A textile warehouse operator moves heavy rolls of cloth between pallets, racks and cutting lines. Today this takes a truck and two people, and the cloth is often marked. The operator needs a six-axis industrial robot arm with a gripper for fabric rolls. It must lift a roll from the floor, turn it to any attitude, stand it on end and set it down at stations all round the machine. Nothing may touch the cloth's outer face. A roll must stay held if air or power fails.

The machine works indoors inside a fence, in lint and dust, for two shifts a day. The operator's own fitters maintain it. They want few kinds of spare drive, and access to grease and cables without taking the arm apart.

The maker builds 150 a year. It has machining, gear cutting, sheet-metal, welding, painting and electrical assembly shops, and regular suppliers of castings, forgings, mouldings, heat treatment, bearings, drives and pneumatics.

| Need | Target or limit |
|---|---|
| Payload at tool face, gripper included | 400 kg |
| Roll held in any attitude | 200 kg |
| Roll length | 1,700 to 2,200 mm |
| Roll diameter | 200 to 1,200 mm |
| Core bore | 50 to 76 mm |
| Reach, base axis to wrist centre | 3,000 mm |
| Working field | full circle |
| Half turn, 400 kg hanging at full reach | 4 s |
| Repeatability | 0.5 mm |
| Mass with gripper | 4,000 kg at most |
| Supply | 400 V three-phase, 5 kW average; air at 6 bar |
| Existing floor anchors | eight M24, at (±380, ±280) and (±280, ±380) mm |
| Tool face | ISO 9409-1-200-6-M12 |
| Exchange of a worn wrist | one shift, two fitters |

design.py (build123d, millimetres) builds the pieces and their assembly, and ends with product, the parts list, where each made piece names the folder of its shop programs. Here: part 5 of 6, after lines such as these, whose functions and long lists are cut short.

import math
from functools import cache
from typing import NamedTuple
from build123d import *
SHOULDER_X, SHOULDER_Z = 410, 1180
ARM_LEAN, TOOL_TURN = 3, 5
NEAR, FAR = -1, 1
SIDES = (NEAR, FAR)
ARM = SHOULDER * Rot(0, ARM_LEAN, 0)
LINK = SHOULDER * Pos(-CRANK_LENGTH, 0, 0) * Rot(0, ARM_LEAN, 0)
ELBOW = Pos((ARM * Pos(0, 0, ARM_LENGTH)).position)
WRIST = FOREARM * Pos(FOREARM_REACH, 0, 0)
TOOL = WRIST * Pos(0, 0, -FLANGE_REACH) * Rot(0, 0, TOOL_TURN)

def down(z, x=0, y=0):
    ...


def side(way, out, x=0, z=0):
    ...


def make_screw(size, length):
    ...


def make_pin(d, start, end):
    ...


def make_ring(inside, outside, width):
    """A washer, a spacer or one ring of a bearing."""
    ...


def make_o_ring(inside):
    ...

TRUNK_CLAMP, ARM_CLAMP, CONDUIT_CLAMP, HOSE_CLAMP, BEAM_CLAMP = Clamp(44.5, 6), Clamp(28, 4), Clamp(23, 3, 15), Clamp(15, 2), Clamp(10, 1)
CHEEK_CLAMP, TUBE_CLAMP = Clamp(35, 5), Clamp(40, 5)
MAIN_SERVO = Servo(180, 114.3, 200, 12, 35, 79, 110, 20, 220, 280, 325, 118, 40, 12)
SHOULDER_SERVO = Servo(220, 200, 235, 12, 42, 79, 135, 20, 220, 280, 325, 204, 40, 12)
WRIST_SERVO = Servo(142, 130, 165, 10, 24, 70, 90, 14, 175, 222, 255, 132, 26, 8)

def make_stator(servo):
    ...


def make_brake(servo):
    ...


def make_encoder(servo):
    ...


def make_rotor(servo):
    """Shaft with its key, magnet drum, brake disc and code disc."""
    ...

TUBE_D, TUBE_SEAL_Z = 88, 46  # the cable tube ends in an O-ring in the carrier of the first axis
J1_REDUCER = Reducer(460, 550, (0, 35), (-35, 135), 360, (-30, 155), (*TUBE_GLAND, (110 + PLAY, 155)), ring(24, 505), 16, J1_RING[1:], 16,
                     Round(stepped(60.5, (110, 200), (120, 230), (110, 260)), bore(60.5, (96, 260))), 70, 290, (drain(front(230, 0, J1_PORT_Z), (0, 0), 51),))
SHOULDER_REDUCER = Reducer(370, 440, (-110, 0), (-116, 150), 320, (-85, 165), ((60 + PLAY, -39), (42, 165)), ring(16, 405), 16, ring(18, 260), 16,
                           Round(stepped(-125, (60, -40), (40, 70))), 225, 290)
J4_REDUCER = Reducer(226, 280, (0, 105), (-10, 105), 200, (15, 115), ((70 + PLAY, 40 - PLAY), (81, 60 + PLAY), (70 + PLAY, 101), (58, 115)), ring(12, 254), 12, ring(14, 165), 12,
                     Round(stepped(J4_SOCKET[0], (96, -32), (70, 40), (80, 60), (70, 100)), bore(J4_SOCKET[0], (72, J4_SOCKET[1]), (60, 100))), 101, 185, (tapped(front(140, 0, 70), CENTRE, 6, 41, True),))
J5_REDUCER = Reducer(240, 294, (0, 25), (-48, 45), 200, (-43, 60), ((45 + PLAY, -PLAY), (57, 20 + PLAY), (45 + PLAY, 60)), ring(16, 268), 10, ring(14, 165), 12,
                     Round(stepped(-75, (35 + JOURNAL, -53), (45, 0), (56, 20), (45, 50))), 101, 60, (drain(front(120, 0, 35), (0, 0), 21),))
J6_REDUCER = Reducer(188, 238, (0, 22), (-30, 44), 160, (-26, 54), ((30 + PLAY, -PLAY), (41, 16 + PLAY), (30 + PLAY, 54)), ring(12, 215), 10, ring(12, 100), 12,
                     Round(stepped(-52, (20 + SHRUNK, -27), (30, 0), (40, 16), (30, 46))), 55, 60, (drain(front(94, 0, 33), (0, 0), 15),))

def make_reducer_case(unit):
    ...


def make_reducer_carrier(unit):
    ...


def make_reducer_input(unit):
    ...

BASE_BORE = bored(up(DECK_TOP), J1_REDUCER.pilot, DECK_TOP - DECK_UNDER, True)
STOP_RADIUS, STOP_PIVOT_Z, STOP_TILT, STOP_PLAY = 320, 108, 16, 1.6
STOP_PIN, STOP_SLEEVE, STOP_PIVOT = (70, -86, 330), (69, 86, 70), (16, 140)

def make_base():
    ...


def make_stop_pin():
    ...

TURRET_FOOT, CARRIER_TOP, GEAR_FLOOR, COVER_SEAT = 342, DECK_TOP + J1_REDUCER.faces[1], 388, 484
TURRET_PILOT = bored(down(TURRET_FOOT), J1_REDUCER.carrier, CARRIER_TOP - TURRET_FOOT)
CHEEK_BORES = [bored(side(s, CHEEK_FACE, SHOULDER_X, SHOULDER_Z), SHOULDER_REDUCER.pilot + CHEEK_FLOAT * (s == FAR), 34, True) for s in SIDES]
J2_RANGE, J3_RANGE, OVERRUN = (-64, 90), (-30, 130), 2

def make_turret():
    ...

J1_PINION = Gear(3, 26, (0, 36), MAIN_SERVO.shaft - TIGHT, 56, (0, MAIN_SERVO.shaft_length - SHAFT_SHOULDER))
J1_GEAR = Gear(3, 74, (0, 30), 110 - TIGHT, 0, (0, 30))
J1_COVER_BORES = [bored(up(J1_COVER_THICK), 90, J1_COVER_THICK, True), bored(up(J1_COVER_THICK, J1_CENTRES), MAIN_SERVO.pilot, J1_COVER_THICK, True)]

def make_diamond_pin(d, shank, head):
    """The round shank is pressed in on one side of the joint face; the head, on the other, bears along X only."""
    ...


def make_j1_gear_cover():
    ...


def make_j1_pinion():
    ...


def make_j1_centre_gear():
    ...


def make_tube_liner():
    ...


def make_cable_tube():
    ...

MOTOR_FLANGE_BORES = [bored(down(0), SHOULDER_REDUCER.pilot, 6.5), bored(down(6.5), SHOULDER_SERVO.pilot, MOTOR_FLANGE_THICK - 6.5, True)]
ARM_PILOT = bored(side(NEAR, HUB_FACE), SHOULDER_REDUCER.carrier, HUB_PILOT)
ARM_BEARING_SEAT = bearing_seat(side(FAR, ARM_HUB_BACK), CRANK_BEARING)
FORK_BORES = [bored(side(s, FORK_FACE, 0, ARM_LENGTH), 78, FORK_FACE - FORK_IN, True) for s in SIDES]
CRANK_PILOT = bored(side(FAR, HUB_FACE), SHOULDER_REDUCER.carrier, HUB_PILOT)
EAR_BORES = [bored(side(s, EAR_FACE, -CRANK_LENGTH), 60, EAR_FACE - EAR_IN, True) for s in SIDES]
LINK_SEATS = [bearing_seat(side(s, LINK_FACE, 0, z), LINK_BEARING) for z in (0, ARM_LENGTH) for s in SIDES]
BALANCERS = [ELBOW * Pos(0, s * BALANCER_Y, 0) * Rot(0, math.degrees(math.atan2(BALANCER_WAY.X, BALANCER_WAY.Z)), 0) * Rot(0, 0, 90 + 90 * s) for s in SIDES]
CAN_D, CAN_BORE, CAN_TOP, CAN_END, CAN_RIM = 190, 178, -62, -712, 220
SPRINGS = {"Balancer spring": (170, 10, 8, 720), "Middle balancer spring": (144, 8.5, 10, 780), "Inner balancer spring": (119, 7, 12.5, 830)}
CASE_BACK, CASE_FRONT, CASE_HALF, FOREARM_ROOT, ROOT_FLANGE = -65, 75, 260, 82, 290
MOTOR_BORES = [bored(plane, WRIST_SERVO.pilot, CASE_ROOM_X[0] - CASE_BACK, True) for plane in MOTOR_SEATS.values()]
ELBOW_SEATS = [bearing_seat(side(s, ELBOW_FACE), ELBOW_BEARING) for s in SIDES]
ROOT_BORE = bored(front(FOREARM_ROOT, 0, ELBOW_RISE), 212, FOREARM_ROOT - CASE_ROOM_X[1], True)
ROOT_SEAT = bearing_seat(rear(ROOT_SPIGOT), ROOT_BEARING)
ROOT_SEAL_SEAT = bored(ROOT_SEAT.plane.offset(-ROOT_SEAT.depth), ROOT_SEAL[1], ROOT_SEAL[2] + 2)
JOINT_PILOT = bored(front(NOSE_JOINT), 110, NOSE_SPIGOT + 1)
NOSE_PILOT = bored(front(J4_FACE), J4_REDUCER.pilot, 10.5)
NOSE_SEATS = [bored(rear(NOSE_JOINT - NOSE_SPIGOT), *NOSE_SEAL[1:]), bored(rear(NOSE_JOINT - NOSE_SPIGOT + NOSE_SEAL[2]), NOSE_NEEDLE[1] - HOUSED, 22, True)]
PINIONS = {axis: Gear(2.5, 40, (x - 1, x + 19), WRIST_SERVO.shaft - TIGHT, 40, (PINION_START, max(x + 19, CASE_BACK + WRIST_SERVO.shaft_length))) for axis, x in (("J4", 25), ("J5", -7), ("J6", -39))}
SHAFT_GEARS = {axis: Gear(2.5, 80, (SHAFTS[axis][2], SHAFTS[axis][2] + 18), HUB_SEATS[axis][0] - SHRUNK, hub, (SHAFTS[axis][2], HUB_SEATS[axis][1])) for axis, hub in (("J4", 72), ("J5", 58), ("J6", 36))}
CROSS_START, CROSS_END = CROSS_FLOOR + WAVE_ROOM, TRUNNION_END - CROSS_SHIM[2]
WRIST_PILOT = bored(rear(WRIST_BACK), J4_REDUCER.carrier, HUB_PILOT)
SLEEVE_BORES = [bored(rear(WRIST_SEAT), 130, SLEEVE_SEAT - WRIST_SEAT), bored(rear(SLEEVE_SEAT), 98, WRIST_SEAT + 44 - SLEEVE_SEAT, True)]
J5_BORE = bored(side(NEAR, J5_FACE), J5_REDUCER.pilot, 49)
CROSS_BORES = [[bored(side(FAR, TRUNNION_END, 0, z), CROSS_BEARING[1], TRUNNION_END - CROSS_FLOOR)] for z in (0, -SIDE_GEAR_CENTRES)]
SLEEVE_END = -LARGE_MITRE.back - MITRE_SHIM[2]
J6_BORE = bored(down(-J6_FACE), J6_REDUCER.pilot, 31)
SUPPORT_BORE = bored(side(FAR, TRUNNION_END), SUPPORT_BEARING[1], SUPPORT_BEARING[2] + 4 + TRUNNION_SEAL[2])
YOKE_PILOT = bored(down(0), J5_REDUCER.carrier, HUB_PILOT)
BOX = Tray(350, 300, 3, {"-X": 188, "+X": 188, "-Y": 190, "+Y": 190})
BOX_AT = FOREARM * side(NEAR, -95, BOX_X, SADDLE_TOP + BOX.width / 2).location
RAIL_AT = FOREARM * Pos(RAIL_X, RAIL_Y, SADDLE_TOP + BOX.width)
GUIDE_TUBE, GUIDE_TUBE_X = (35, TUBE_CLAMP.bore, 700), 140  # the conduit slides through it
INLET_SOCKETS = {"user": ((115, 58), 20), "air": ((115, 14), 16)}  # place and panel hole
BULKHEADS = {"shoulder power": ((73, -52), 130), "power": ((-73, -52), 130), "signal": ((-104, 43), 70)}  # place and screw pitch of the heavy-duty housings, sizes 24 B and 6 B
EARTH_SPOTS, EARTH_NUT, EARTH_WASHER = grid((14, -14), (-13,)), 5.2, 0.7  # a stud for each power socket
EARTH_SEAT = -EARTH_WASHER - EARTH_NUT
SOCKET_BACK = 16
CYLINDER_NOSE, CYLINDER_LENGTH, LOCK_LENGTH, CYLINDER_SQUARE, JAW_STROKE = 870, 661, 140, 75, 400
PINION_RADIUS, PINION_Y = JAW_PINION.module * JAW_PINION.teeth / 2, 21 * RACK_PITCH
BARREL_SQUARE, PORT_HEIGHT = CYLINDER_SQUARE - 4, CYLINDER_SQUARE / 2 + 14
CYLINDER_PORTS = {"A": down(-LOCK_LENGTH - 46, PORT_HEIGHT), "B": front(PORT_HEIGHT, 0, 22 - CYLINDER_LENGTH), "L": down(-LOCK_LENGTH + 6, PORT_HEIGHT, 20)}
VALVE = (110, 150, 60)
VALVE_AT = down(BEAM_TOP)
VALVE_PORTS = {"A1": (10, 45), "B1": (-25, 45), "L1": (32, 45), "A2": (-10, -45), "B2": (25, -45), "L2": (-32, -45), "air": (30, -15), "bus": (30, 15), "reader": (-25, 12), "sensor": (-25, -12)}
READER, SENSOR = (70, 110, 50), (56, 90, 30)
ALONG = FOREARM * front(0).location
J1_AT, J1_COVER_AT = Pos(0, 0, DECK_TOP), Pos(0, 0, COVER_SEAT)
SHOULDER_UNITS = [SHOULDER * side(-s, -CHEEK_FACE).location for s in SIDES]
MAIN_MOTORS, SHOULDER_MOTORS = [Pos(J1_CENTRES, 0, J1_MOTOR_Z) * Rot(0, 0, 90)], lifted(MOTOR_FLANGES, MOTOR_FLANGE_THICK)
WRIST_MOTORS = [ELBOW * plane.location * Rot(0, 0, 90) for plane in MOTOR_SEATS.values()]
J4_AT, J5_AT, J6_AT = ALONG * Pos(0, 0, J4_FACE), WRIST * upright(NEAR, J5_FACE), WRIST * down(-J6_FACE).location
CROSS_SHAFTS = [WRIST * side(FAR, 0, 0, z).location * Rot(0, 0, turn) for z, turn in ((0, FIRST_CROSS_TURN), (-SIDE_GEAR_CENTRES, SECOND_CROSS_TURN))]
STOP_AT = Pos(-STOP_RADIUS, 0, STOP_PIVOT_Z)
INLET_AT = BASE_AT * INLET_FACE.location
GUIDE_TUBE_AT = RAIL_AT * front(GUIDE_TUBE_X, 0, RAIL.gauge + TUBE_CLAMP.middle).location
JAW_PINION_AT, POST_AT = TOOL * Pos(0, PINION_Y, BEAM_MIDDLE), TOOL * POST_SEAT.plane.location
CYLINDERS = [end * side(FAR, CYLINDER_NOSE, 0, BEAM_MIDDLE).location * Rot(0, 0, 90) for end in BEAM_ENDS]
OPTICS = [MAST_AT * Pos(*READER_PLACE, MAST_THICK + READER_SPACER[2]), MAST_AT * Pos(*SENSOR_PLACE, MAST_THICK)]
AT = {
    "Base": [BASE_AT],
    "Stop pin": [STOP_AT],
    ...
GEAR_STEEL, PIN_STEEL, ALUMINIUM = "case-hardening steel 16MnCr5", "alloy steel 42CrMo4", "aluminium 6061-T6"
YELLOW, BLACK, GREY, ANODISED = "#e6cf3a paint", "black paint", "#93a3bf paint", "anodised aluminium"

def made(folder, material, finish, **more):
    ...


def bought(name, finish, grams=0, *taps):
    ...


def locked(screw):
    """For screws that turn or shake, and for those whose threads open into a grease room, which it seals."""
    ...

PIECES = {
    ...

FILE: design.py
    "Jaw": made("jaw", ALUMINIUM, ANODISED),
    "Jaw rib": made("jaw_rib", ALUMINIUM, ANODISED),
    "Core plug": made("core_plug", ALUMINIUM, ANODISED),
    "Core plug washer": bought("hardened thick washer DIN 6340 13", "blackened steel"),
    "Core plug screw": locked("ISO4762 M12x30"),
    "Rib screw": {"bought": "ISO4762 M8x30"},
    "Face screw": locked("ISO4762 M8x20"),
    "End plate": made("end_plate", ALUMINIUM, ANODISED),
    "End plate screw": {"bought": "ISO4762 M8x30"},
    "Sensor mast": made("sensor_mast", ALUMINIUM, ANODISED),
    "Mast screw": {"bought": "ISO4762 M8x20"},
    "Code reader": bought("camera code reader, 24 V 6 W, M12 socket", BLACK, 450),
    "Distance sensor": bought("laser distance sensor, 24 V 2 W, M12 socket", BLACK, 180),
    "Optic screw": {"bought": "ISO4762 M5x20"},
    "Reader spacer": bought("spacer sleeve 5.3 x 15 x 40", "aluminium"),
    "Reader screw": {"bought": "ISO4762 M5x60"},
    "Valve terminal": bought("valve terminal, 24 V 4 W: bistable 5/2 with a throttle and a pilot check valve for each cylinder, normally closed 3/2 for the rod locks, pressure switch and two sensor ports", BLACK, 1200),
    "Valve screw": {"bought": "ISO4762 M5x20"},
}


def every(*names):
    return [f"{name}-{k + 1}" for name in names for k in range(len(AT[name]))]


def share(k, of, *names):
    """Of each piece, the copies of the k-th of so many like sets."""
    return [copy for name in names for copy in every(name)[k * len(AT[name]) // of:(k + 1) * len(AT[name]) // of]]


def numbered(name, *numbers):
    return [f"{name}-{n}" for n in numbers]


def rings(name, number):
    return [f"{name} inner ring-{number}", f"{name} outer ring-{number}"]


def unit(name, number, parts):
    return [f"{name} {part}-{number}" for part in parts]


def heading(frame, x=0, y=0, z=1):
    return (frame * Pos(x, y, z)).position - frame.position


def place(copy):
    name, _, number = copy.rpartition("-")
    return AT[name][int(number) - 1]


def put(copies, way=None, travel=150):
    copies = [copies] if isinstance(copies, str) else copies
    return {"put": copies, **({"from": way, "travel": travel} if way is not None else {})}


def fit(copies, travel=60, sense=1):
    """Copies that go in along their own axis."""
    return put(copies, heading(place(copies if isinstance(copies, str) else copies[0])) * sense, travel)


def sidle(copies, travel, way):
    """Screws that are brought in from the side, and then go in along their axis."""
    return {"put": copies, "path": [heading(place(copies[0])) * travel, way]}


def group(name, way, travel, *steps):
    """A sub-assembly that is built aside and then brought in."""
    return [{"group": name, "steps": list(steps)}, {"put": ["@" + name], "path": way} if travel is None else put("@" + name, way, travel)]


def hinge(name, on, moves, frame, axis, span=None, **more):
    return {"name": name, "type": "hinge", "on": on, "moves": moves, "at": frame.position, "axis": axis, **({"range": span} if span else {}), **more}


def couple(follows, drive, ratio, follower, driver, **more):
    return {"follows": follows, "drive": drive, "ratio": ratio, "between": [follower, driver], **more}


def drive(joint, motor, number, rated, peak, speed, **more):
    return {"joint": joint, "by": unit(motor, number, ("stator", "rotor")), "rated": rated, "peak": peak, "speed": speed, "brake": True, **more}


X, Y, Z = Vector(1, 0, 0), Vector(0, 1, 0), Vector(0, 0, 1)
MOTOR_PARTS, REDUCER_PARTS = ("stator", "rotor", "brake", "encoder"), ("case", "carrier", "input")
HANDS = ("near", "far")
CAN_PLATES = every("Rating plate", "Warning plate")

BODIES = {
    "base": ["Base-1"],
    "J1 stop": every("Stop pin", "Stop sleeve"),
    "turret": [*every("Turret", "J1 reducer carrier", "Turret screw", "J1 gear cover", "Cover dowel", "Diamond pin", "Gear cover screw", "Cable tube", "Cable tube screw", "Main motor stator", "Main motor brake",
                      "Main motor encoder", "Main motor screw", "Shoulder reducer case", "Shoulder reducer seal", "Motor flange seal", "Motor flange", "Shoulder case screw", "Motor hood", "Hood spacer", "Hood screw",
                      "Hatch cover", "Hatch screw", "Shoulder buffer", "Eye pin", "Eye pin screw", "Cable tube seal"), "Carrier seal-1", *numbered("Drain plug", 1, 2, 3),
               *every("Hatch grommet", "Hatch spacer"), "Motor seal-1", *numbered("Grease nipple", 1, 2, 3), *share(1, 2, "Eye bearing inner ring", "Eye washer", "Trunk clamp", "Trunk clamp screw"),
               *every("Cheek clamp", "Cheek clamp screw", "Shoulder motor stator", "Shoulder motor brake", "Shoulder motor encoder", "Shoulder motor seal", "Turret dowel", "Tube liner",
                      "Stop bar", "Bar keeper", "Keeper screw")],
    "J1 gear": every("J1 reducer input", "J1 centre gear"),
    "J1 rotor": ["Main motor rotor-1", *every("J1 pinion", "J1 pinion washer", "J1 pinion screw")],
    "J2 rotor": ["Shoulder motor rotor-1", "Shoulder reducer input-1", "Input gear screw-1"],
    "J3 rotor": ["Shoulder motor rotor-2", "Shoulder reducer input-2", "Input gear screw-2"],
    "lower arm": [*every("Lower arm", "Crank bearing outer ring", "Elbow pin", "Elbow pin shim", "Elbow pin screw", "Elbow bearing inner ring", "Trunnion screw"), "Carrier seal-2",
                  *share(0, 2, "Shoulder reducer carrier", "Shoulder carrier screw", "Eye bearing inner ring", "Eye washer"),
                  *share(0, 2, "Loom clamp", "Loom clamp screw")],
    "crank": [*every("Crank", "Crank bearing inner ring", "Counterweight", "Counterweight screw", "Weight plate", "Weight spacer", "Tie rod", "Tie washer", "Tie nut"),
              *share(1, 2, "Shoulder reducer carrier", "Shoulder carrier screw"), *share(0, 2, "Link pin", "Link pin shim", "Link pin screw", "Link bearing inner ring"), "Carrier seal-3", *numbered("Grease nipple", 7, 8)],
    "link": every("Link", "Link bearing outer ring"),
    **{f"{hand} can": [*share(k, 2, "Balancer can", "Balancer head", "Balancer lug", "Balancer flange", "Balancer cap", "Lug screw", "Balancer cap screw", "Guide bush", *SPRINGS),
                       f"Eye bearing outer ring-{k + 1}", *CAN_PLATES * (hand == "near")] for k, hand in enumerate(HANDS)},
    **{f"{hand} rod": [*share(k, 2, "Balancer rod", "Balancer piston", "Rod nut", "Rod eye"), f"Eye bearing outer ring-{k + 3}"] for k, hand in enumerate(HANDS)},
    "forearm": [*every("Elbow housing", "Elbow bearing outer ring", "Forearm", "Forearm nose", "Nose screw", "Forearm screw", "Root bearing outer ring", "Wrist motor stator", "Wrist motor brake", "Wrist motor encoder",
                       "Wrist motor screw", "J4 reducer case", "J4 reducer seal", "J4 case screw", "Equipment box", "Box screw", "Box lid", "Lid screw", "Cable rail", "Rail screw", "Interface board"),
                *share(1, 2, "Link pin", "Link pin shim", "Link pin screw", "Link bearing inner ring", "Board standoff", "Board screw"), *numbered("Grease nipple", 4, 6, 9, 10), *numbered("Drain plug", 4, 6),
                *every("Box grommet", "Box post", "Post screw", "Lid nut", "Clamp nut", "Nose dowel", "Nose seal", "Nose needle bearing", "Root seal", "Trumpet", "Wrist motor seal"),
                *share(1, 2, "Loom clamp", "Loom clamp screw"), *every("Hose clamp", "Hose clamp screw", "Guide tube", "Tube clamp", "Tube clamp screw"), *share(0, 2, "Conduit clamp", "Conduit clamp screw")],
    "J4 rotor": ["Wrist motor rotor-1", "J4 pinion-1", "Gear washer-1", "J4 pinion screw-1"],
    "J5 rotor": ["Wrist motor rotor-2", "J5 pinion-1", "Gear washer-2", "J5 pinion screw-1"],
    "J6 rotor": ["Wrist motor rotor-3", "J6 pinion-1", "Gear washer-3", "Gear screw-1"],
    "outer shaft": [*every("Outer shaft", "Outer coupling", "J4 shaft gear", "J4 reducer input", "Root bearing inner ring", "Outer needle bearing"), *every("Hub dowel")[:8]],
    "middle shaft": [*every("Middle shaft", "Middle coupling", "Middle stub", "J5 shaft gear", "Sleeve bearing inner ring", "Inner needle bearing", "Mitre shim", "Outer thrust washer"),
                     "Large mitre gear-1", *every("Hub dowel")[8:20]],
    "inner shaft": [*every("Inner shaft", "Inner coupling", "Inner stub", "Thrust collar", "J6 shaft gear", "Thrust washer", "Steady bush"), "Small mitre gear-1", *numbered("Cross pin", 1, 2, 6)],
    "wrist": [*every("Wrist housing", "Seal sleeve", "J4 reducer carrier", "J4 carrier screw", "Bevel sleeve", "Sleeve screw", "Sleeve bearing outer ring", "J5 reducer case", "J5 reducer seal", "J5 case screw", "Support bearing inner ring"),
              *share(0, 2, "Cross bearing outer ring", "Wave washer", "Cross shaft shim", "Bearing retainer", "Retainer screw"), "J4 carrier seal-1", "Grease nipple-11", *numbered("Drain plug", 5, 7)],
    "J5 input": ["J5 reducer input-1", "Large mitre gear-2", *every("Hub dowel")[20:]],
    **{name: [*share(k, 2, "Cross shaft", "Cross bearing inner ring", "Key", "Side gear"), f"Small mitre gear-{k + 2}", f"Cross pin-{k + 3}", f"Gear washer-{k + 4}", f"Gear screw-{k + 2}"]
       for k, name in enumerate(("upper cross shaft", "lower cross shaft"))},
    "tilting body": [*every("Tilting body", "J5 reducer carrier", "Support bearing outer ring", "Side cover", "Side cover screw", "Yoke plate", "J5 carrier screw", "Yoke screw", "Wrist cap",
                            "Wrist cap screw", "J6 reducer case", "J6 reducer seal", "J6 case screw"),
                     *share(1, 2, "Cross bearing outer ring", "Wave washer", "Cross shaft shim", "Bearing retainer", "Retainer screw"), *every("Yoke dowel", "Trunnion seal"),
                     *numbered("Grease nipple", 5, 12), *numbered("Drain plug", 8, 10), "Wrist carrier seal-1"],
    "J6 input": ["J6 reducer input-1", "Small mitre gear-4", "Cross pin-5"],
    "gripper": [*every("Tool flange", "J6 reducer carrier", "J6 carrier screw", "Adapter plate", "Centring ring", "Adapter washer", "Adapter screw", "Beam rail", "Beam screw", "Beam washer", "Beam nut", "Cross member", "Member screw",
                       "Cylinder barrel", "Cylinder lock", "Cylinder screw", "Guide rail", "Guide screw", "End plate", "End plate screw", "Sensor mast", "Mast screw", "Code reader", "Distance sensor", "Optic screw",
                       "Valve terminal", "Valve screw", "Tie mount", "Beam clamp", "Beam clamp screw", "Flange cap", "Pinion post", "Pinion washer", "Pinion post screw", "Reader spacer", "Reader screw"),
                "Dowel-1", "Wrist carrier seal-2", *every("Rack bush")[:6], *share(1, 2, "Conduit clamp", "Conduit clamp screw")],
    "jaw pinion": ["Jaw pinion-1", "Rack bush-7"],
    **{f"{hand} jaw": share(k, 2, "Slide plate", "Guide block", "Block screw", "Drive lug", "Drive lug screw", "Jaw", "Jaw rib", "Rib screw", "Face screw", "Cylinder rod", "Cylinder nut",
                            "Core plug", "Core plug washer", "Core plug screw", "Jaw rack", "Rack screw") for k, hand in enumerate(HANDS)},
}

DOWELLED = [("J4 shaft gear-1", "Outer shaft-1"), ("Outer coupling-1", "Outer shaft-1"), ("J5 shaft gear-1", "Middle shaft-1"), ("Middle coupling-1", "Middle shaft-1"),
            ("Large mitre gear-1", "Middle stub-1"), ("Large mitre gear-2", "J5 reducer input-1")]
CROSS_PINNED = [("J6 shaft gear-1", "Inner shaft-1"), *zip(every("Small mitre gear"), every("Inner stub", "Cross shaft", "J6 reducer input")), ("Inner coupling-1", "Inner shaft-1")]
PRESS_FITS = [
    ("J1 centre gear-1", "J1 reducer input-1"), ("J1 pinion-1", "Main motor rotor-1"), ("Crank bearing outer ring-1", "Lower arm-1"), ("Root bearing outer ring-1", "Forearm-1"),
    *[fits for n in (1, 2) for fits in (
        (f"Elbow bearing outer ring-{n}", "Elbow housing-1"), (f"Elbow bearing inner ring-{n}", f"Elbow pin-{n}"), (f"Eye bearing outer ring-{n}", f"Balancer lug-{n}"),
        (f"Eye bearing outer ring-{n + 2}", f"Rod eye-{n}"), (f"Guide bush-{n}", f"Balancer cap-{n}"), (f"Outer needle bearing-{n}", "Outer shaft-1"), (f"Inner needle bearing-{n}", "Middle shaft-1"))],
    *[fits for n in (1, 2, 3, 4) for fits in ((f"Link bearing outer ring-{n}", "Link-1"), (f"Link bearing inner ring-{n}", f"Link pin-{n}"), (f"Cross bearing inner ring-{n}", f"Cross shaft-{(n + 1) // 2}"),
                                              (f"Lid nut-{n}", "Equipment box-1"), (f"Battery cover nut-{n}", "Connector plate-1"))],
    *[(f"J{n + 3} pinion-1", f"Wrist motor rotor-{n}") for n in (1, 2, 3)], *DOWELLED, *CROSS_PINNED,
    ("Diamond pin-1", "Turret-1"), ("Nose dowel-1", "Forearm-1"), *zip(every("Side gear"), every("Cross shaft")), ("Centring ring-1", "Adapter plate-1"), *[(copy, "Tilting body-1") for copy in every("Yoke dowel")],
    *[(pin, copy) for pin, both in zip(every("Cross pin"), CROSS_PINNED) for copy in both], *[(pin, copy) for k, both in enumerate(DOWELLED) for pin in share(k, 6, "Hub dowel") for copy in both],
    *[(copy, "Middle stub-1") for copy in numbered("Inner needle bearing", 3, 4) + every("Sleeve bearing inner ring")],
    ("Thrust collar-1", "Inner stub-1"), ("Nose needle bearing-1", "Forearm nose-1"), ("Nose seal-1", "Forearm nose-1"), ("Root seal-1", "Forearm-1"), ("Trunnion seal-1", "Tilting body-1"),
    ("Seal sleeve-1", "Wrist housing-1"), ("Flange cap-1", "Tool flange-1"), ("Stop sleeve-1", "Stop pin-1"), *[(copy, "Guide tube-1") for copy in every("Trumpet")],
    *zip(every("Rack bush"), [*numbered("Cross member", 1, 2, 3, 2, 3, 4), "Jaw pinion-1"]), ("Stop pivot-1", "Base-1"), *[(copy, "Turret-1") for copy in every("Turret dowel")],
    ("Cable tube seal-1", "J1 reducer carrier-1"),  # an O-ring squeezed in its groove
]
# Pins of size m6 are driven into holes reamed H7, and are drawn size on size
DRIVEN_PINS = [("Cover dowel-1", "Turret-1"), ("Dowel-1", "Tool flange-1")]
PUSHED_RINGS = [
    ("Crank bearing inner ring-1", "Crank-1"), ("Root bearing inner ring-1", "Outer shaft-1"), ("Support bearing inner ring-1", "Wrist housing-1"), ("Support bearing outer ring-1", "Tilting body-1"),
    *[(copy, "Bevel sleeve-1") for copy in every("Sleeve bearing outer ring")],
]

# The controller keeps J2 less J3 between about -60 and 55 degrees, so each reaches its ends only as the other follows; "after" gives the other one value
# The long gripper clears the cable rail through all of J4 once the wrist is straight, and through all of J5 once the wrist is rolled to the side.
JOINTS = [
    hinge("J1", "base", "turret", J1_AT, Z, [-180, 180]),
    hinge("J2", "turret", "lower arm", SHOULDER_UNITS[0], Y, [end - ARM_LEAN for end in J2_RANGE], after={"J3": 13}),
    hinge("J3", "turret", "crank", SHOULDER_UNITS[1], Y, list(J3_RANGE), after={"J2": 47}),
    hinge("elbow", "lower arm", "forearm", ELBOW, Y),
    hinge("link pivot", "crank", "link", LINK, Y),
    hinge("J4", "forearm", "wrist", J4_AT, X, [-360, 360], after={"J5": -90}),
    hinge("J5", "wrist", "tilting body", J5_AT, Y, [-122 - 90, 122 - 90], after={"J4": 90}),
    hinge("J6", "tilting body", "gripper", J6_AT, -Z, [-360 + TOOL_TURN, 360 + TOOL_TURN]),
    *[hinge(f"{hand} balancer pivot", "lower arm", f"{hand} can", frame, Y) for hand, frame in zip(HANDS, BALANCERS)],
    *[{"name": f"{hand} balancer stroke", "type": "slide", "on": f"{hand} can", "moves": f"{hand} rod", "at": (frame * Pos(0, 0, CAN_END)).position, "axis": -heading(frame)} for hand, frame in zip(HANDS, BALANCERS)],
    *[{"name": f"{hand} jaw", "type": "slide", "on": "gripper", "moves": f"{hand} jaw", "at": frame.position, "axis": -heading(frame), "range": [0, JAW_STROKE]} for hand, frame in zip(HANDS, CYLINDERS)],
    hinge("jaw pinion", "gripper", "jaw pinion", JAW_PINION_AT, Z),
    hinge("J1 stop", "base", "J1 stop", STOP_AT, X, [-STOP_TILT, STOP_TILT]),
    hinge("J1 gear", "turret", "J1 gear", Pos(0, 0, CARRIER_TOP), Z),
    *[hinge(f"J{k + 1} rotor", "turret", f"J{k + 1} rotor", frame, Y if k else Z) for k, frame in enumerate(MAIN_MOTORS + SHOULDER_MOTORS)],
    *[hinge(f"J{k + 4} rotor", "forearm", f"J{k + 4} rotor", frame, X) for k, frame in enumerate(WRIST_MOTORS)],
    hinge("outer shaft", "forearm", "outer shaft", ALONG * Pos(0, 0, FOREARM_ROOT), X),
    # The middle and inner shafts also run in needle bearings in the shaft around them, and the upper cross shaft runs in the wrist housing, on the axis of J5
    hinge("middle shaft", "wrist", "middle shaft", WRIST * Pos(SLEEVE_END, 0, 0), X),
    hinge("inner shaft", "forearm", "inner shaft", ALONG, X),
    hinge("J5 input", "wrist", "J5 input", J5_AT, Y),
    hinge("upper cross shaft", "tilting body", "upper cross shaft", CROSS_SHAFTS[0] * Pos(0, 0, CROSS_START), Y),
    hinge("lower cross shaft", "tilting body", "lower cross shaft", CROSS_SHAFTS[1] * Pos(0, 0, CROSS_START), Y),
    hinge("J6 input", "tilting body", "J6 input", J6_AT, -Z),
]

FIRST_STAGE = -SHAFT_GEARS["J4"].teeth / PINIONS["J4"].teeth
COUPLES = [
    couple("J1 gear", "J1", J1_REDUCER.ratio, "J1 reducer input-1", "J1 reducer carrier-1", unit=True),
    couple("J1 rotor", "J1 gear", -J1_GEAR.teeth / J1_PINION.teeth, "J1 pinion-1", "J1 centre gear-1"),
    *[couple(f"J{n + 1} rotor", f"J{n + 1}", SHOULDER_REDUCER.ratio, f"Shoulder reducer input-{n}", f"Shoulder reducer carrier-{n}", unit=True) for n in (1, 2)],
    couple("outer shaft", "J4", J4_REDUCER.ratio, "J4 reducer input-1", "J4 reducer carrier-1", unit=True),
    couple("J4 rotor", "outer shaft", FIRST_STAGE, "J4 pinion-1", "J4 shaft gear-1"),
    couple("J5 input", "J5", J5_REDUCER.ratio, "J5 reducer input-1", "J5 reducer carrier-1", unit=True),
    couple("middle shaft", "J5 input", -1, "Large mitre gear-1", "Large mitre gear-2"),
    couple("J5 rotor", "middle shaft", FIRST_STAGE, "J5 pinion-1", "J5 shaft gear-1"),
    couple("J6 input", "J6", J6_REDUCER.ratio, "J6 reducer input-1", "J6 reducer carrier-1", unit=True),
    couple("lower cross shaft", "J6 input", -1, "Small mitre gear-3", "Small mitre gear-4"),
    couple("upper cross shaft", "lower cross shaft", -1, "Side gear-1", "Side gear-2"),
    couple("inner shaft", "upper cross shaft", 1, "Small mitre gear-1", "Small mitre gear-2"),
    couple("J6 rotor", "inner shaft", FIRST_STAGE, "J6 pinion-1", "J6 shaft gear-1"),
    couple("jaw pinion", "near jaw", -math.degrees(1 / PINION_RADIUS), "Jaw pinion-1", "Jaw rack-1"),
    couple("far jaw", "jaw pinion", -math.radians(PINION_RADIUS), "Jaw rack-2", "Jaw pinion-1"),
]


def close_bores(*patterns, position=0.05):
    """Pilots are held to H7, and undersize seats to JS7."""
    return {"general": "ISO 2768-mK", "features": [{"at": seat.position, "d": h.d, "size": "H7" if h.d == round(h.d, 1) else "JS7", "position": position}
                                                   for h in patterns for seat in h.seats(-h.depth / 2)]}

TOLERANCES = {
    "Base": close_bores(BASE_BORE), "Turret": close_bores(TURRET_PILOT, *CHEEK_BORES, position=0.15), "J1 gear cover": close_bores(*J1_COVER_BORES), "Motor flange": close_bores(*MOTOR_FLANGE_BORES),
    "Lower arm": close_bores(ARM_PILOT, ARM_BEARING_SEAT, *FORK_BORES, position=0.15), "Crank": close_bores(CRANK_PILOT, *EAR_BORES, position=0.1), "Link": close_bores(*LINK_SEATS, position=0.15),
    "Elbow housing": close_bores(ROOT_BORE, *ELBOW_SEATS, *EAR_BORES, *MOTOR_BORES, position=0.1), "Forearm": close_bores(ROOT_SEAT, ROOT_SEAL_SEAT, JOINT_PILOT, position=0.2), "Forearm nose": close_bores(NOSE_PILOT, *NOSE_SEATS),
    "Wrist housing": close_bores(WRIST_PILOT, SLEEVE_BORES[1], J5_BORE, *CROSS_BORES[0], position=0.06),
    "Tilting body": close_bores(J6_BORE, SUPPORT_BORE, *CROSS_BORES[1], position=0.06), "Yoke plate": close_bores(YOKE_PILOT),
    "together": [["Tilting body", "Yoke plate"], *[[copy.rpartition("-")[0] for copy in both] for both in DOWELLED[:4] + CROSS_PINNED[::5]]],
}


# ---------------------------------------------------------------- order of assembly
def grease_ports(n):
    return [fit(f"Grease nipple-{n}"), fit(f"Drain plug-{n}")]


def first_axis():
    return [put("Base-1"), *group("J1 stop", Z, 200, put("Stop pin-1"), put("Stop sleeve-1", Z)), fit("Stop pivot-1", 130),
            fit("J1 reducer seal-1", 300, -1), *group("J1 reducer", Z, 300, put(unit("J1 reducer", 1, REDUCER_PARTS)), put("Cable tube seal-1", -Z)),
            fit(every("J1 case screw"), 250), fit("Drain pipe-1", 210), fit("Drain plug-9"), fit("Carrier seal-1"), put("Turret-1", Z, 200), fit(every("Turret dowel"), 180), fit(every("Turret screw"), 180),
            fit("J1 centre gear-1", 120), fit(every("Cover dowel", "Diamond pin")), fit("J1 gear cover-1"), fit(every("Gear cover screw")),
            *group("cable tube", Z, 300, put("Cable tube-1"), *[fit(copy, 80, -1) for copy in every("Tube liner")]), fit(every("Cable tube screw")), *grease_ports(1),
            *group("J1 motor", Z, 120, put(unit("Main motor", 1, MOTOR_PARTS)), put("Motor seal-1", -Z), put("J1 pinion-1", -Z), fit("J1 pinion washer-1"), fit("J1 pinion screw-1")),
            fit(share(0, 3, "Main motor screw")), put("Shoulder buffer-1", Z, 600),
            *group("stop bar", Y, 530, put("Stop bar-1"), fit("Bar keeper-1"), fit("Keeper screw-1")), fit(numbered("Keeper screw", 2, 3)), *clamps("Cheek clamp")]


def shoulder_reducer(k):
    out = Y * SIDES[k]
    return [put(f"Shoulder reducer seal-{k + 1}", out),
            *group(f"J{k + 2} reducer", out, 250, put(unit("Shoulder reducer", k + 1, REDUCER_PARTS[:2])), put(f"Carrier seal-{k + 2}", -out), put(f"Motor flange seal-{k + 1}", out))]


def shoulder_motor(k):
    out, n = Y * SIDES[k], k + 1
    return [fit(share(k, 2, "Shoulder carrier screw"), 340), put(f"Motor flange-{n}", out), fit(share(k, 2, "Shoulder case screw"), 180), *grease_ports(n + 1),
            *group(f"J{n + 1} motor", out, 260, put(unit("Shoulder motor", n, MOTOR_PARTS)), put(f"Shoulder motor seal-{n}", -out), put(f"Shoulder reducer input-{n}", -out), fit(f"Input gear screw-{n}", 170)),
            fit(share(n, 3, "Main motor screw")), fit(share(k, 2, "Hood spacer")), put(f"Motor hood-{n}", Z), fit(share(k, 2, "Hood screw"))]


def shoulder():
    return [*shoulder_reducer(0), *group("arm and crank", [Y * 12, Z * 600], None, put("Lower arm-1"), put(rings("Crank bearing", 1), Y), put("Crank-1", Y, 300)),
            *shoulder_reducer(1), *shoulder_motor(0), *shoulder_motor(1)]


def parallelogram():
    pins = lambda name, count: [step for k in range(count) for step in (fit(f"{name} shim-{k + 1}"), fit(f"{name}-{k + 1}", 120), fit(share(k, count, f"{name} screw")))]
    return [*group("elbow", Z, 300, put("Elbow housing-1"), *[fit(rings("Elbow bearing", n)) for n in (1, 2)]), *pins("Elbow pin", 2),
            *group("link", [Z * 160, X * -200], None, put("Link-1"), *[fit(rings("Link bearing", n)) for n in (1, 2, 3, 4)]), *pins("Link pin", 4), *[fit(copy) for copy in every("Grease nipple")[6:10]]]


def cross_shaft(k):
    n = k + 1
    shaft = group(f"cross shaft {n}", Y, 200, put(f"Cross shaft-{n}"), put(rings("Cross bearing", 2 * n - 1), -Y), put(rings("Cross bearing", 2 * n), Y), put(f"Small mitre gear-{n + 1}", -Y), fit(f"Cross pin-{n + 2}"))
    return [fit(f"Wave washer-{n}", 160), *shaft, fit(f"Cross shaft shim-{n}", 80)]


def side_gear(k):
    n = k + 1
    return [fit(f"Bearing retainer-{n}", 80), fit(share(k, 2, "Retainer screw")), {"put": [f"Key-{n}"], "path": [heading(place(f"Key-{n}")) * 8, Y * 80]}, fit(f"Side gear-{n}", 80), fit(f"Gear washer-{n + 3}"), fit(f"Gear screw-{n + 1}")]


def dowels(k, **more):
    return [{**fit(copy, 20), **more} for copy in share(k, len(DOWELLED), "Hub dowel")]


def wrist():
    cartridge = group("bevel cartridge", -X, 400, put("Middle stub-1"), put("Inner needle bearing-3", -X), put("Inner needle bearing-4", X),
                      *group("sleeve", X, 300, put("Bevel sleeve-1"), put(rings("Sleeve bearing", 1), -X), put(rings("Sleeve bearing", 2), X)),
                      put("Mitre shim-1", X), put("Large mitre gear-1", X), *dowels(4),
                      *group("inner stub", X, 400, put("Inner stub-1"), put("Small mitre gear-1", X), fit("Cross pin-2"), put("Thrust washer-2", -X, 400)), put("Thrust collar-1", -X))
    roll = group("roll drive", -X, 200, put(unit("J4 reducer", 1, REDUCER_PARTS)), put("J4 carrier seal-1", X))
    return [put("Wrist housing-1"), fit("Seal sleeve-1"), fit("Grease nipple-11"), *cartridge, fit(every("Sleeve screw")), *roll, fit(every("J4 carrier screw"), 150), *cross_shaft(0), put("J5 reducer seal-1", -Y),
            *group("bend drive", -Y, 200, put(unit("J5 reducer", 1, REDUCER_PARTS)), put("Large mitre gear-2", Y), *dowels(5)), fit(every("J5 case screw")), fit("Drain plug-7"), fit("Wrist carrier seal-1"),
            put("Tilting body-1", Y, 400), fit("Grease nipple-12"), put("Trunnion seal-1", Y), fit(rings("Support bearing", 1), 80),
            fit(every("Yoke dowel")), fit("Yoke plate-1"), fit(every("J5 carrier screw", "Yoke screw")), fit("Wrist cap-1"), fit(every("Wrist cap screw")),
            *cross_shaft(1), *side_gear(0), *side_gear(1), fit("Side cover-1"), fit(every("Side cover screw")), *grease_ports(5), fit("Drain plug-10"), put("J6 reducer seal-1", -Z),
            *group("flange drive", -Z, 150, put(unit("J6 reducer", 1, REDUCER_PARTS)), put("Small mitre gear-4", Z), fit("Cross pin-5")), fit(every("J6 case screw")),
            fit("Drain plug-8"), fit("Wrist carrier seal-2"), fit("Tool flange-1"), fit(every("J6 carrier screw")), fit("Flange cap-1"), fit("Dowel-1")]


def drive_shafts():
    """Built on the bench. The outer shaft enters both of its seals from their backs, under a fitting sleeve, and the nose is slid back on it while the couplings are pinned."""
    inner = group("inner shaft", X, 1500, put("Inner shaft-1"), put("Steady bush-1", X, 600))
    middle = group("middle shaft", X, 1500, put("Middle shaft-1"), put("Inner needle bearing-1", -X), *inner, put("Inner needle bearing-2", X), put("Thrust washer-3", X), put("Inner coupling-1", X), fit("Cross pin-6"),
                   put("Outer thrust washer-2", X), put("Middle coupling-1", X), *dowels(3))
    nose = group("nose", X, 150, put("Forearm nose-1"), put("Nose needle bearing-1", -X), put("Nose seal-1", -X))
    slid_back = dict.fromkeys(every("Forearm nose", "Nose needle bearing", "Nose seal"), -X * 150)
    return group("drive shafts", X, 1500, put("Outer shaft-1"), put("Outer needle bearing-1", -X), put("Outer needle bearing-2", X), *nose, put("Outer coupling-1", X), *dowels(1, aside=slid_back), *middle)


def forearm():
    motors = [step for n, screw in ((1, "J4 pinion screw-1"), (2, "J5 pinion screw-1"), (3, "Gear screw-1")) for step in (
        *group(f"J{n + 3} motor", -X, 150, put(unit("Wrist motor", n, MOTOR_PARTS)), put(f"Wrist motor seal-{n}", X), put(f"J{n + 3} pinion-1", X), fit(f"Gear washer-{n}"), fit(screw, 80)),
        fit(share(n - 1, 3, "Wrist motor screw")))]
    return [*group("forearm tube", X, 200, put("Forearm-1"), fit("Nose dowel-1"), *drive_shafts(), fit(every("Nose screw"), 180), put("Root seal-1", -X), put(rings("Root bearing", 1), -X),
                   put("J4 shaft gear-1", -X), *dowels(0), put("Outer thrust washer-1", -X), put("J5 shaft gear-1", -X), *dowels(2), put("Thrust washer-1", -X), put("J6 shaft gear-1", -X), fit("Cross pin-1", 130)),
            *[sidle(share(k, 2, "Forearm screw"), 66, -Y * 200 * s) for k, s in enumerate(SIDES)], *grease_ports(4), *motors,
            *group("wrist", X, 250, *wrist(), put("J4 reducer seal-1", -X)), *[sidle(share(k, 2, "J4 case screw"), 60, Z * 200 * s) for k, s in enumerate(SIDES)], *grease_ports(6)]


def counterweights():
    return [put("Counterweight-1", -X, 400), *[sidle(every("Counterweight screw")[k::2], 80, Y * 500 * s) for k, s in enumerate(SIDES)], fit(every("Tie rod")), put("Weight plate-1", -X, 520),
            *[step for k in (0, 1) for step in (put(share(k, 2, "Weight spacer"), -X, 500), put(f"Weight plate-{k + 2}", -X, 400))], fit(every("Tie washer")), fit(every("Tie nut"))]


def balancer(k):
    n, out, top = k + 1, Y * SIDES[k], heading(BALANCERS[k])
    return [fit(f"Eye pin-{n}"),
            *group(f"{HANDS[k]} balancer", out, 150, put(f"Balancer can-{n}"), put(f"Balancer head-{n}", top), put(f"Balancer flange-{n}", -top), put(f"Balancer lug-{n}", top), fit(share(k, 2, "Lug screw"), 720),
                   put(rings("Eye bearing", n), out), *group(f"{HANDS[k]} piston", -top, 700, put(f"Balancer rod-{n}"), put(f"Rod nut-{2 * n - 1}", top), put(f"Balancer piston-{n}", top)),
                   *[put(f"{name}-{n}", -top, 750) for name in SPRINGS],
                   *group(f"{HANDS[k]} cap", -top, 300, put(f"Balancer cap-{n}"), put(f"Guide bush-{n}", top)), fit(share(k, 2, "Balancer cap screw")),
                   put(f"Rod nut-{2 * n}", -top), put(f"Rod eye-{n}", -top), put(rings("Eye bearing", n + 2), out)),
            fit(numbered("Eye washer", n, n + 2)), fit([f"Trunnion screw-{n}", f"Eye pin screw-{n}"], 100)]


def gripper():
    member = lambda n, way, travel: group(f"cross member {n}", way, travel, put(f"Cross member-{n}"), fit([bush for bush, seat in PRESS_FITS if seat == f"Cross member-{n}"]))
    cylinders = [step for k, (nose, tail) in enumerate(((1, 2), (4, 3))) for step in group(
        f"{HANDS[k]} cylinder", heading(TOOL, 1, 0, 0), 200, put(share(k, 2, "Cylinder barrel", "Cylinder lock", "Cylinder rod")), *member(nose, heading(CYLINDERS[k]), 520),
        *member(tail, -heading(CYLINDERS[k]), 150), fit(share(2 * k, 4, "Cylinder screw")), fit(share(2 * k + 1, 4, "Cylinder screw")))]
    racks = [step for n in (1, 2) for step in (fit(f"Drive lug-{n}"), fit(f"Cylinder nut-{n}"), fit(f"Rack screw-{n}"))]
    racks[:0] = [put(f"Jaw rack-{k + 1}", heading(CYLINDERS[k]), 1700) for k in (0, 1)]
    jaws = [step for k in (0, 1) for step in group(f"{HANDS[k]} jaw", -Z, 100, put(f"Slide plate-{k + 1}"), put(share(k, 2, "Jaw rib"), -Z), fit(share(k, 2, "Rib screw")),
                                             fit(f"Jaw-{k + 1}", 120, -1), fit(share(k, 2, "Face screw")))]
    ends = [step for k in (0, 1) for step in (fit(f"End plate-{k + 1}"), fit(share(k, 2, "End plate screw")))]
    return [*group("gripper", -Z, 150, put("Beam rail-1"), *cylinders, put("Beam rail-2", heading(TOOL, 1, 0, 0)), *[fit(share(k, 2, "Member screw"), 80) for k in (0, 1)],
                   *group("adapter", Z, 80, put("Adapter plate-1"), put("Centring ring-1", Z), fit(every("Adapter washer"))),
                   fit(share(0, 2, "Beam washer")), fit(every("Beam screw"), 170), fit(share(1, 2, "Beam washer")), fit(every("Beam nut")), fit("Valve terminal-1", 120), fit(every("Valve screw"), 120),
                   *racks, fit("Pinion post-1", 120), *group("jaw pinion", -Z, 120, put("Jaw pinion-1"), put("Rack bush-7", -Z)), fit("Pinion washer-1"), fit("Pinion post screw-1", 130),
                   put(every("Guide rail"), -Z), fit(every("Guide screw")), *[put(share(k, 2, "Guide block"), heading(CYLINDERS[k]), 300) for k in (0, 1)],
                   *jaws, *[fit(share(k, 2, name)) for name in ("Block screw", "Drive lug screw", "Core plug", "Core plug washer", "Core plug screw") for k in (0, 1)], *ends,
                   fit("Sensor mast-1"), fit(every("Mast screw")), fit(every("Reader spacer")), fit(every("Code reader", "Distance sensor")), fit(every("Optic screw", "Reader screw"), 110)),
            fit(every("Adapter screw"), 160)]


def clamps(name):
    count = len(AT[name])
    return [step for k in range(count) for step in (fit(f"{name}-{k + 1}"), fit(share(k, count, f"{name} screw"), 64))]


def board(k, name):
    return [fit(share(k, 2, "Board standoff")), fit(name), fit(share(k, 2, "Board screw"))]


def hatch(k):
    out = Y * SIDES[k]
    return [*group(f"{HANDS[k]} hatch", out, 80, put(f"Hatch cover-{k + 1}"), put(f"Hatch grommet-{k + 1}", -out), put(share(k, 2, "Hatch spacer"), -out)), fit(share(k, 2, "Hatch screw"), 80)]


def dressing():
    sockets = ("User socket", "Air inlet")
    return [*group("box", Z, 80, put("Equipment box-1"), *[fit(share(k, 2, "Lid nut"), 20) for k in (0, 1)], fit(every("Box grommet")), *board(1, "Interface board-1"),
                   fit(every("Box post"), 120), fit(every("Post screw"))), fit(every("Box screw")), fit("Cable rail-1"), fit(every("Rail screw")),
            *clamps("Trunk clamp"), *clamps("Loom clamp"), *clamps("Beam clamp"), fit(every("Tie mount")), *clamps("Hose clamp"), *clamps("Conduit clamp"), *clamps("Tube clamp"), fit("Guide tube-1", 800),
            *[fit(copy, 30) for copy in every("Trumpet")], fit(every("Clamp nut")[:-2], 20), fit(every("Clamp nut")[-2:], 20),
            *hatch(0), *hatch(1),
            *group("connector plate", heading(INLET_AT), 80, put("Connector plate-1"), fit(every("Shoulder power socket", "Power socket", "Signal socket", *sockets)), fit(every("Socket screw")),
                   fit(every(*[f"{name} nut" for name in sockets]), 40, -1), fit(every("Earth screw")),
                   *[fit(nut, 30, -1) for nut in every("Earth lock washer", "Earth nut")], fit(every("Battery cover nut"), 20)),
            fit(every("Connector plate screw")), *group("battery", heading(INLET_AT), 60, put("Battery cover-1"), *board(0, "Battery board-1")), fit(every("Battery cover screw")),
            put("Box lid-1", -Y), *[fit(share(k, 2, "Lid screw"), 30) for k in (0, 1)]]


ORDER = [*first_axis(), *shoulder(), *parallelogram(), *forearm(), *counterweights(), *balancer(0), *balancer(1), put(CAN_PLATES, -Y), *gripper(), *dressing()]


# ---------------------------------------------------------------- wiring
# The cabinet, which is left out, holds the amplifiers, the brake outputs, the two stop contactors that cut them, and a lockable switch that cuts the motor and brake lines. At the base it feeds:
#   power sockets: six motor lines, 400 V three-phase; J2 and J3 in one socket, the others in the second. At the joint's rated torque and, for a second, at its peak:
#                  17 and 42 A (J1) and 30 and 48 A (J2, J3), at 2.6 N m an ampere, on contacts and M40 plugs of 70 A; 10 and 25 A (J4 to J6), at 2.2 N m an ampere, on contacts of 40 A and
#                  M23 plugs of 28 A. Rated torque holds to half the joint's speed; above that the power stays, and from three quarters of it the field is weakened. Six brake pairs, 24 V 1.5 A.
#                  Every line is sheathed and screened, and its screens are bonded to the housings at both ends: one servo cable for each wrist motor, and for J1 to J3,
#                  whose four-core cables would not bear the twist of J1, a torsion cable for each phase and one for the brake
#   signal socket: 5 V 0.15 A and a serial pair for each absolute encoder. The battery board's pair, 4.3 V 0.1 mA, joins them right behind the socket, in one screened cable an encoder
#   user socket:   24 V 0.7 A, two valve outputs, two inputs and RS-485: through the interface board to the valve terminal, code reader and distance sensor
#   air inlet:     6 bar, by an 8 mm hose to the valve terminal. Its 3/2 valve frees the rod locks only while CLOSE or OPEN is on, so the jaws are locked in every move, and if air, power or a hose fails
AXES = ("J1", "J2", "J3", "J4", "J5", "J6")
TOOL_NETS = ("+24V", "GND", "CLOSE", "OPEN", "GRIPPED", "ROLL", "RS485_A", "RS485_B")
CORE_COLOURS = ("brown", "blue", "white", "green", "yellow", "grey", "pink", "red")


def spot(frame, x=0, y=0, z=0):
    return (frame * Pos(x, y, z)).position


def plug(copy, by, frame, **more):
    return {"on": copy, "by": by, "at": frame.position, "out": heading(frame), "row": heading(frame, 1, 0, 0), **more}


def clamped(copy, clamp):
    return {"by": copy, "at": spot(place(copy), z=clamp.middle), "along": heading(place(copy), 1, 0, 0)}


def gripped(copy, middle):
    return {"by": copy, "at": spot(place(copy), z=middle), "along": heading(place(copy))}


def breakout(at, along):
    return {"at": at, "along": along}


def inlet(name, copy, by, **more):
    """The panel sockets are crimped to the harness; the air hose is pushed into its bulkhead fitting."""
    frame = INLET_AT * down(-SOCKET_BACK, *(INLET_SOCKETS | BULKHEADS)[name][0]).location
    return plug(copy, by, frame) if by == "fitting" else plug("Connector plate-1", by, frame, drawn=copy, **more)


def valve_port(name, by):
    return plug("Valve terminal-1", by, TOOL * VALVE_AT.location * Pos(*VALVE_PORTS[name], VALVE[2]), **({} if by == "fitting" else {"keyed": "labelled"}))


MOTORS = (("Main", 1), ("Shoulder", 1), ("Shoulder", 2), ("Wrist", 1), ("Wrist", 2), ("Wrist", 3))
MOTOR_LINES = {"Main": (MAIN_SERVO, "M40 6", 6, 17), "Shoulder": (SHOULDER_SERVO, "M40 6", 10, 30), "Wrist": (WRIST_SERVO, "M23 6", 1.5, 10)}  # plug, mm2, amps
POWER_SOCKETS = {"shoulder power": ("J2", "J3"), "power": ("J1", "J4", "J5", "J6")}
MOTOR_CORES = (("U", "black"), ("V", "brown"), ("W", "grey"), ("PE", "green-yellow"), ("BRAKE+", "red"), ("BRAKE-", "blue"))
ENCODER_CORES = (("5V", "red", 0.15), ("0V", "black", 0.15), ("DATA+", "green", 0.02), ("DATA-", "yellow", 0.02), ("BAT", "pink", 0.01), ("GND", "grey", 0.01))


def net_of(axis, name):
    return name if name in ("PE", "GND") else f"{axis}_{name}"


def motor_plugs(k):
    name, n = MOTORS[k]
    (servo, by, *_), frame, more = MOTOR_LINES[name], place(f"{name} motor stator-{n}"), {"Main": {}, "Shoulder": {"exit": -X, "row": Y}, "Wrist": {"exit": -X}}[name]
    return {f"{AXES[k]} power": plug(f"{name} motor brake-{n}", by, frame * servo.power_socket.location, keyed="labelled, and by reach", **more),
            f"{AXES[k]} encoder": plug(f"{name} motor encoder-{n}", "M17 6", frame * servo.encoder_socket.location, keyed="labelled, and by reach", **more)}


def motor_cables(k):
    axis, (*_, section, amps) = AXES[k], MOTOR_LINES[MOTORS[k][0]]
    socket, first = next((name, len(MOTOR_CORES) * axes.index(axis)) for name, axes in POWER_SOCKETS.items() if axis in axes)
    cores = [[net_of(axis, name), str(first + n + 1), str(n + 1), colour + " 0.75 mm2" * (n > 3), load] for n, ((name, colour), load) in enumerate(zip(MOTOR_CORES, (amps, amps, amps, 0, 1.5, 1.5)))]
    cable = lambda kind, cores, **more: {"kind": f"{kind} robot cable 600 V", "from": socket, "to": f"{axis} power", "cores": cores, **more}
    if MOTORS[k][0] == "Wrist":
        return [cable(f"6x{section} screened", cores, d=10.5)]
    return [*[cable(f"1x{section} screened", [core]) for core in cores[:3]], cable(f"1x{section}", cores[3:4]), cable("2x0.75 screened", cores[4:])]


def encoder_cable(k):
    return {"kind": "6x0.25 screened robot cable, twisted pairs", "from": "tails", "to": f"{AXES[k]} encoder",
            "cores": [[net_of(AXES[k], name), str(6 * k + n + 1), str(n + 1), colour, load] for n, (name, colour, load) in enumerate(ENCODER_CORES)]}


def encoder_tails(k):
    """The cores of an encoder's cable, from where its jacket ends to the signal socket and the battery board."""
    pins = [f"signal.{4 * k + n}" for n in (1, 2, 3, 4)] + [f"battery.{2 * k + n}" for n in (1, 2)]
    return [[net_of(AXES[k], name), pin, f"tails.{6 * k + n + 1}", f"0.25 mm2 flex {colour}", load] for n, (pin, (name, colour, load)) in enumerate(zip(pins, ENCODER_CORES))]


def signal_cable(start, end, nets):
    return {"kind": f"{len(nets)}x0.25 screened robot cable", "from": start, "to": end, "cores": [[net, str(n + 1), str(n + 1), CORE_COLOURS[n], 0.7 if n < 2 else 0.1] for n, net in enumerate(nets)]}


def hose(start, end):
    return {"kind": "black PU hose 8x6", "d": 8, "from": start, "to": end}


def sleeved(*via, cover="braid"):
    return {"via": list(via), "cover": cover}


ARM_HARNESS = {
    "name": "Arm", "after": "Hatch screw-8",
    "ends": {"shoulder power": inlet("shoulder power", "Shoulder power socket-1", "heavy-duty 13", amps=70, keyed="coding pins"), "power": inlet("power", "Power socket-1", "heavy-duty 25", amps=40, keyed="coding pins"),
             "signal": inlet("signal", "Signal socket-1", "heavy-duty 24"), "user": inlet("user", "User socket-1", "M17 8"),
             "air": inlet("air", "Air inlet-1", "fitting"), "battery": {"board": "Battery board-1", "ref": "J1"},
             "tails": {"by": "strip", "at": spot(INLET_AT, -85, 8, -115), "along": heading(INLET_AT, 0.3, -0.4, -1)},
             **{f"{name} earth": {"on": f"Earth screw-{k + 1}", "by": "ring M6", "at": spot(INLET_AT, *EARTH_SPOTS[k], EARTH_SEAT), "out": heading(INLET_AT, -SIDES[k], 0, 0), "row": -heading(INLET_AT)}
                for k, name in enumerate(POWER_SOCKETS)},
             **{name: end for k in range(6) for name, end in motor_plugs(k).items()},
             "box in": {"board": "Interface board-1", "ref": "J1", "keyed": "by reach"}, "box out": {"board": "Interface board-1", "ref": "J2", "keyed": "by reach"},
             "valve air": valve_port("air", "fitting"), "valve bus": valve_port("bus", "M12 8")},
    "holds": {"base": clamped("Trunk clamp-1", TRUNK_CLAMP), "turret": clamped("Trunk clamp-2", TRUNK_CLAMP), "cheek": clamped("Cheek clamp-1", CHEEK_CLAMP),
              **{name: clamped(copy, ARM_CLAMP) for name, copy in zip(("arm", "elbow"), every("Loom clamp"))},
              **{name: clamped(copy, HOSE_CLAMP) for name, copy in zip(("case", "rail 1", "rail 2"), every("Hose clamp"))},
              **{name: clamped(copy, CONDUIT_CLAMP) for name, copy in zip(("conduit", "tool"), every("Conduit clamp"))},
              **{name: gripped(copy, 0) for name, copy in zip(("J2 hatch", "J3 hatch"), every("Hatch grommet"))},
              **{name: gripped(copy, BOX.gauge / 2) for name, copy in zip(("box 1", "box 2"), every("Box grommet"))},
              "J1 fork": breakout(Vector(400, 120, 650), X), **{f"{axis} fork": breakout(Vector(SHOULDER_X - 110, s * 610, 830), Vector(-0.2, s * 0.7, 1)) for axis, s in zip(AXES[1:], SIDES)},
              "wrist fork": breakout(spot(ELBOW, -465, 190, 170), Z)},
    "runs": [*[run for name in POWER_SOCKETS for run in (sleeved(name, 325, "base", cover="ties"), [name, 105, f"{name} earth"])], ["user", 355, "base"], ["air", 345, "base"],
             ["signal", 125, "tails"], sleeved("battery", 260, "tails"), sleeved("tails", 215, "base", cover="ties"),
             ["base", 1210, (0, 130, 55), (0, 0, 150), (0, 0, 400), (0, 0, 660), (20, 135, 840), "turret"],
             ["turret", 390, (160, 150, 1110), "cheek"],
             sleeved("cheek", 400, (280, 135, 690), "J1 fork"), sleeved("J1 fork", 470, (510, 60, 710), "J1 power"), ["J1 fork", 395, (480, 60, 740), "J1 encoder"],
             sleeved("cheek", 935, (270, 135, 690), (340, 0, 590), (235, -150, 615), (190, -260, 630), "J2 hatch"), sleeved("cheek", 575, (190, 135, 750), (160, 200, 660), (180, 300, 635), "J3 hatch"),
             *[run for axis, s in zip(AXES[1:], SIDES) for run in (sleeved(f"{axis} hatch", 400, (378, s * 450, 720), f"{axis} fork", cover="sleeve"), sleeved(f"{axis} fork", 235, f"{axis} power", cover="sleeve"),
                                                                    [f"{axis} fork", 335, f"{axis} encoder"])],
             sleeved("turret", 1260, (60, 150, 1170), (-120, 150, 1400), (0, 150, 1560), (180, 150, 1500), "arm"),
             sleeved("arm", 1180, spot(ARM, -135, 195, 830), spot(ELBOW, 40, 215, -130), spot(ELBOW, 110, 215, 0), spot(ELBOW, 0, 215, 88), "elbow"),
             sleeved("elbow", 245, "wrist fork"),
             *[sleeved("wrist fork", length, f"{axis} {end}") for axis, *lengths in (("J4", 275, 260), ("J5", 320, 325), ("J6", 225, 175)) for end, length in zip(("power", "encoder"), lengths)],
             sleeved("wrist fork", 480, spot(ELBOW, -330, 230, 300), "case"), sleeved("case", 450, "rail 1"), ["rail 1", 191, "rail 2"],
             ["rail 2", 500, spot(BOX_AT, -150, 195, 90), spot(BOX_AT, -45, 160, -70), "box 1"], ["box 1", 170, "box in"], ["box out", 170, "box 2"],
             ["rail 2", 330, spot(BOX_AT, -170, 195, 50), "conduit"], ["box 2", 405, spot(BOX_AT, 10, 140, -110), spot(BOX_AT, -100, 185, -50), "conduit"],
             sleeved("conduit", 3150, spot(BOX_AT, -135, -170, -35), spot(BOX_AT, 0, -300, -40), spot(BOX_AT, 135, -170, -35), spot(BOX_AT, 150, 130, -28), spot(RAIL_AT, -30, 45, 48),
                     *[spot(GUIDE_TUBE_AT, z=z) for z in range(-10, GUIDE_TUBE[2] + 11, 180)], (2450, 0, 2775), (2580, 0, 2520), (2480, 14, 2230), "tool", cover="conduit 17"),
             ["tool", 270, spot(TOOL, 90, 15, -200), "valve air"], ["tool", 240, spot(TOOL, 90, -15, -200), "valve bus"]],
    "wires": [*[["PE", f"{name}.{len(MOTOR_CORES) * len(axes) + 1}", f"{name} earth.1", "10 mm2 flex green-yellow"] for name, axes in POWER_SOCKETS.items()], *[wire for k in range(6) for wire in encoder_tails(k)]],
    "cables": [*[cable for k in range(6) for cable in (*motor_cables(k), encoder_cable(k))],
               signal_cable("user", "box in", ("+24V_IN", *TOOL_NETS[1:])), signal_cable("box out", "valve bus", TOOL_NETS), hose("air", "valve air")],
}


def jaw_hoses(k, ports, *runs, **more):
    ends = {f"{end} {port}": fitting for port in ports for end, fitting in (
        ("valve", valve_port(f"{port}{k + 1}", "fitting")), ("cylinder", plug(f"Cylinder {'lock' if port == 'L' else 'barrel'}-{k + 1}", "fitting", CYLINDERS[k] * CYLINDER_PORTS[port].location)))}
    return {"name": f"Jaw hose {ports}{k + 1}", "ends": ends, "runs": list(runs), "cables": [hose(f"valve {port}", f"cylinder {port}") for port in ports], **more}


def barrel_ties(k):
    return {f"tie {n + 1}": {"tie": copy, "at": spot(place(copy), z=PORT_HEIGHT - BARREL_SQUARE / 2), "along": heading(CYLINDERS[k])} for n, copy in enumerate(share(k, 2, "Tie mount"))}


JAW_HOSES = [harness for k in (0, 1) for harness in (
    jaw_hoses(k, "AL", ["valve A", 345, "tie 1", 201, "tie 2", 147, "cylinder A"], ["valve L", 345, "tie 1"], ["tie 2", 199, "cylinder L"], holds=barrel_ties(k)), jaw_hoses(k, "B", ["valve B", 280, "cylinder B"]))]
SENSOR_HARNESS = {
    "name": "Gripper sensors",
    "ends": {"reader port": valve_port("reader", "M12 4"), "sensor port": valve_port("sensor", "M12 3"),
             **{name: plug(copy, by, frame * side(FAR, size[1] / 2 + 10, 0, size[2] / 2).location, exit=heading(TOOL, -1, 0, 0), row=heading(TOOL, 0, 1, 0))
                for name, copy, by, frame, size in zip(("reader", "sensor"), every("Code reader", "Distance sensor"), ("M12 4", "M12 3"), OPTICS, (READER, SENSOR))}},
    "holds": {f"beam {k + 1}": clamped(copy, BEAM_CLAMP) for k, copy in enumerate(every("Beam clamp"))},
    "runs": [["reader port", 385, spot(TOOL, -110, -90, -185), "beam 1"], ["sensor port", 420, spot(TOOL, -110, -70, -195), "beam 1"], ["beam 1", 331, "beam 2", 331, "beam 3", 331, "beam 4"],
             ["beam 4", 340, spot(TOOL, -175, -1410, -135), "reader"], ["beam 4", 465, spot(TOOL, -170, -1410, 20), "sensor"]],
    "cables": [signal_cable("reader port", "reader", TOOL_NETS[:2] + TOOL_NETS[6:]), signal_cable("sensor port", "sensor", TOOL_NETS[:2] + TOOL_NETS[5:6])],
}
HARNESSES = [ARM_HARNESS, *JAW_HOSES, SENSOR_HARNESS]

if __name__ == "__main__":
    piece = {
        "Base": make_base(),
        "Stop pin": make_stop_pin(),
        "Stop sleeve": make_ring(*STOP_SLEEVE),
        "Stop pivot": make_pin(STOP_PIVOT[0], 0, STOP_PIVOT[1]),
        "J1 reducer case": make_reducer_case(J1_REDUCER),
        "J1 reducer carrier": make_reducer_carrier(J1_REDUCER),
        "J1 reducer input": make_reducer_input(J1_REDUCER),
        "J1 reducer seal": make_o_ring(J1_REDUCER.seal),
        "Cable tube seal": make_o_ring(TUBE_D),
        "Carrier seal": make_o_ring(J1_REDUCER.output_seal),
        "J1 case screw": make_screw(16, 65),
        "Turret": make_turret(),
        "Turret screw": make_screw(16, 60),
        "Turret dowel": make_diamond_pin(16, 34, -26),
        "J1 centre gear": make_j1_centre_gear(),
        "J1 pinion": make_j1_pinion(),
        "J1 pinion washer": make_ring(13.5, 44, 4),
        "J1 pinion screw": make_screw(12, 25),
        "J1 gear cover": make_j1_gear_cover(),
        "Cover dowel": make_pin(8, 0, 24),
        "Diamond pin": make_diamond_pin(8, -11, 13),
        "Gear cover screw": make_screw(8, 25),
        "Cable tube": make_cable_tube(),
        "Cable tube screw": make_screw(5, 16),
        "Tube liner": make_tube_liner(),
        "Main motor stator": make_stator(MAIN_SERVO),
        "Main motor rotor": make_rotor(MAIN_SERVO),
        "Main motor brake": make_brake(MAIN_SERVO),
        "Main motor encoder": make_encoder(MAIN_SERVO),
        "Shoulder motor stator": make_stator(SHOULDER_SERVO),
        "Shoulder motor rotor": make_rotor(SHOULDER_SERVO),
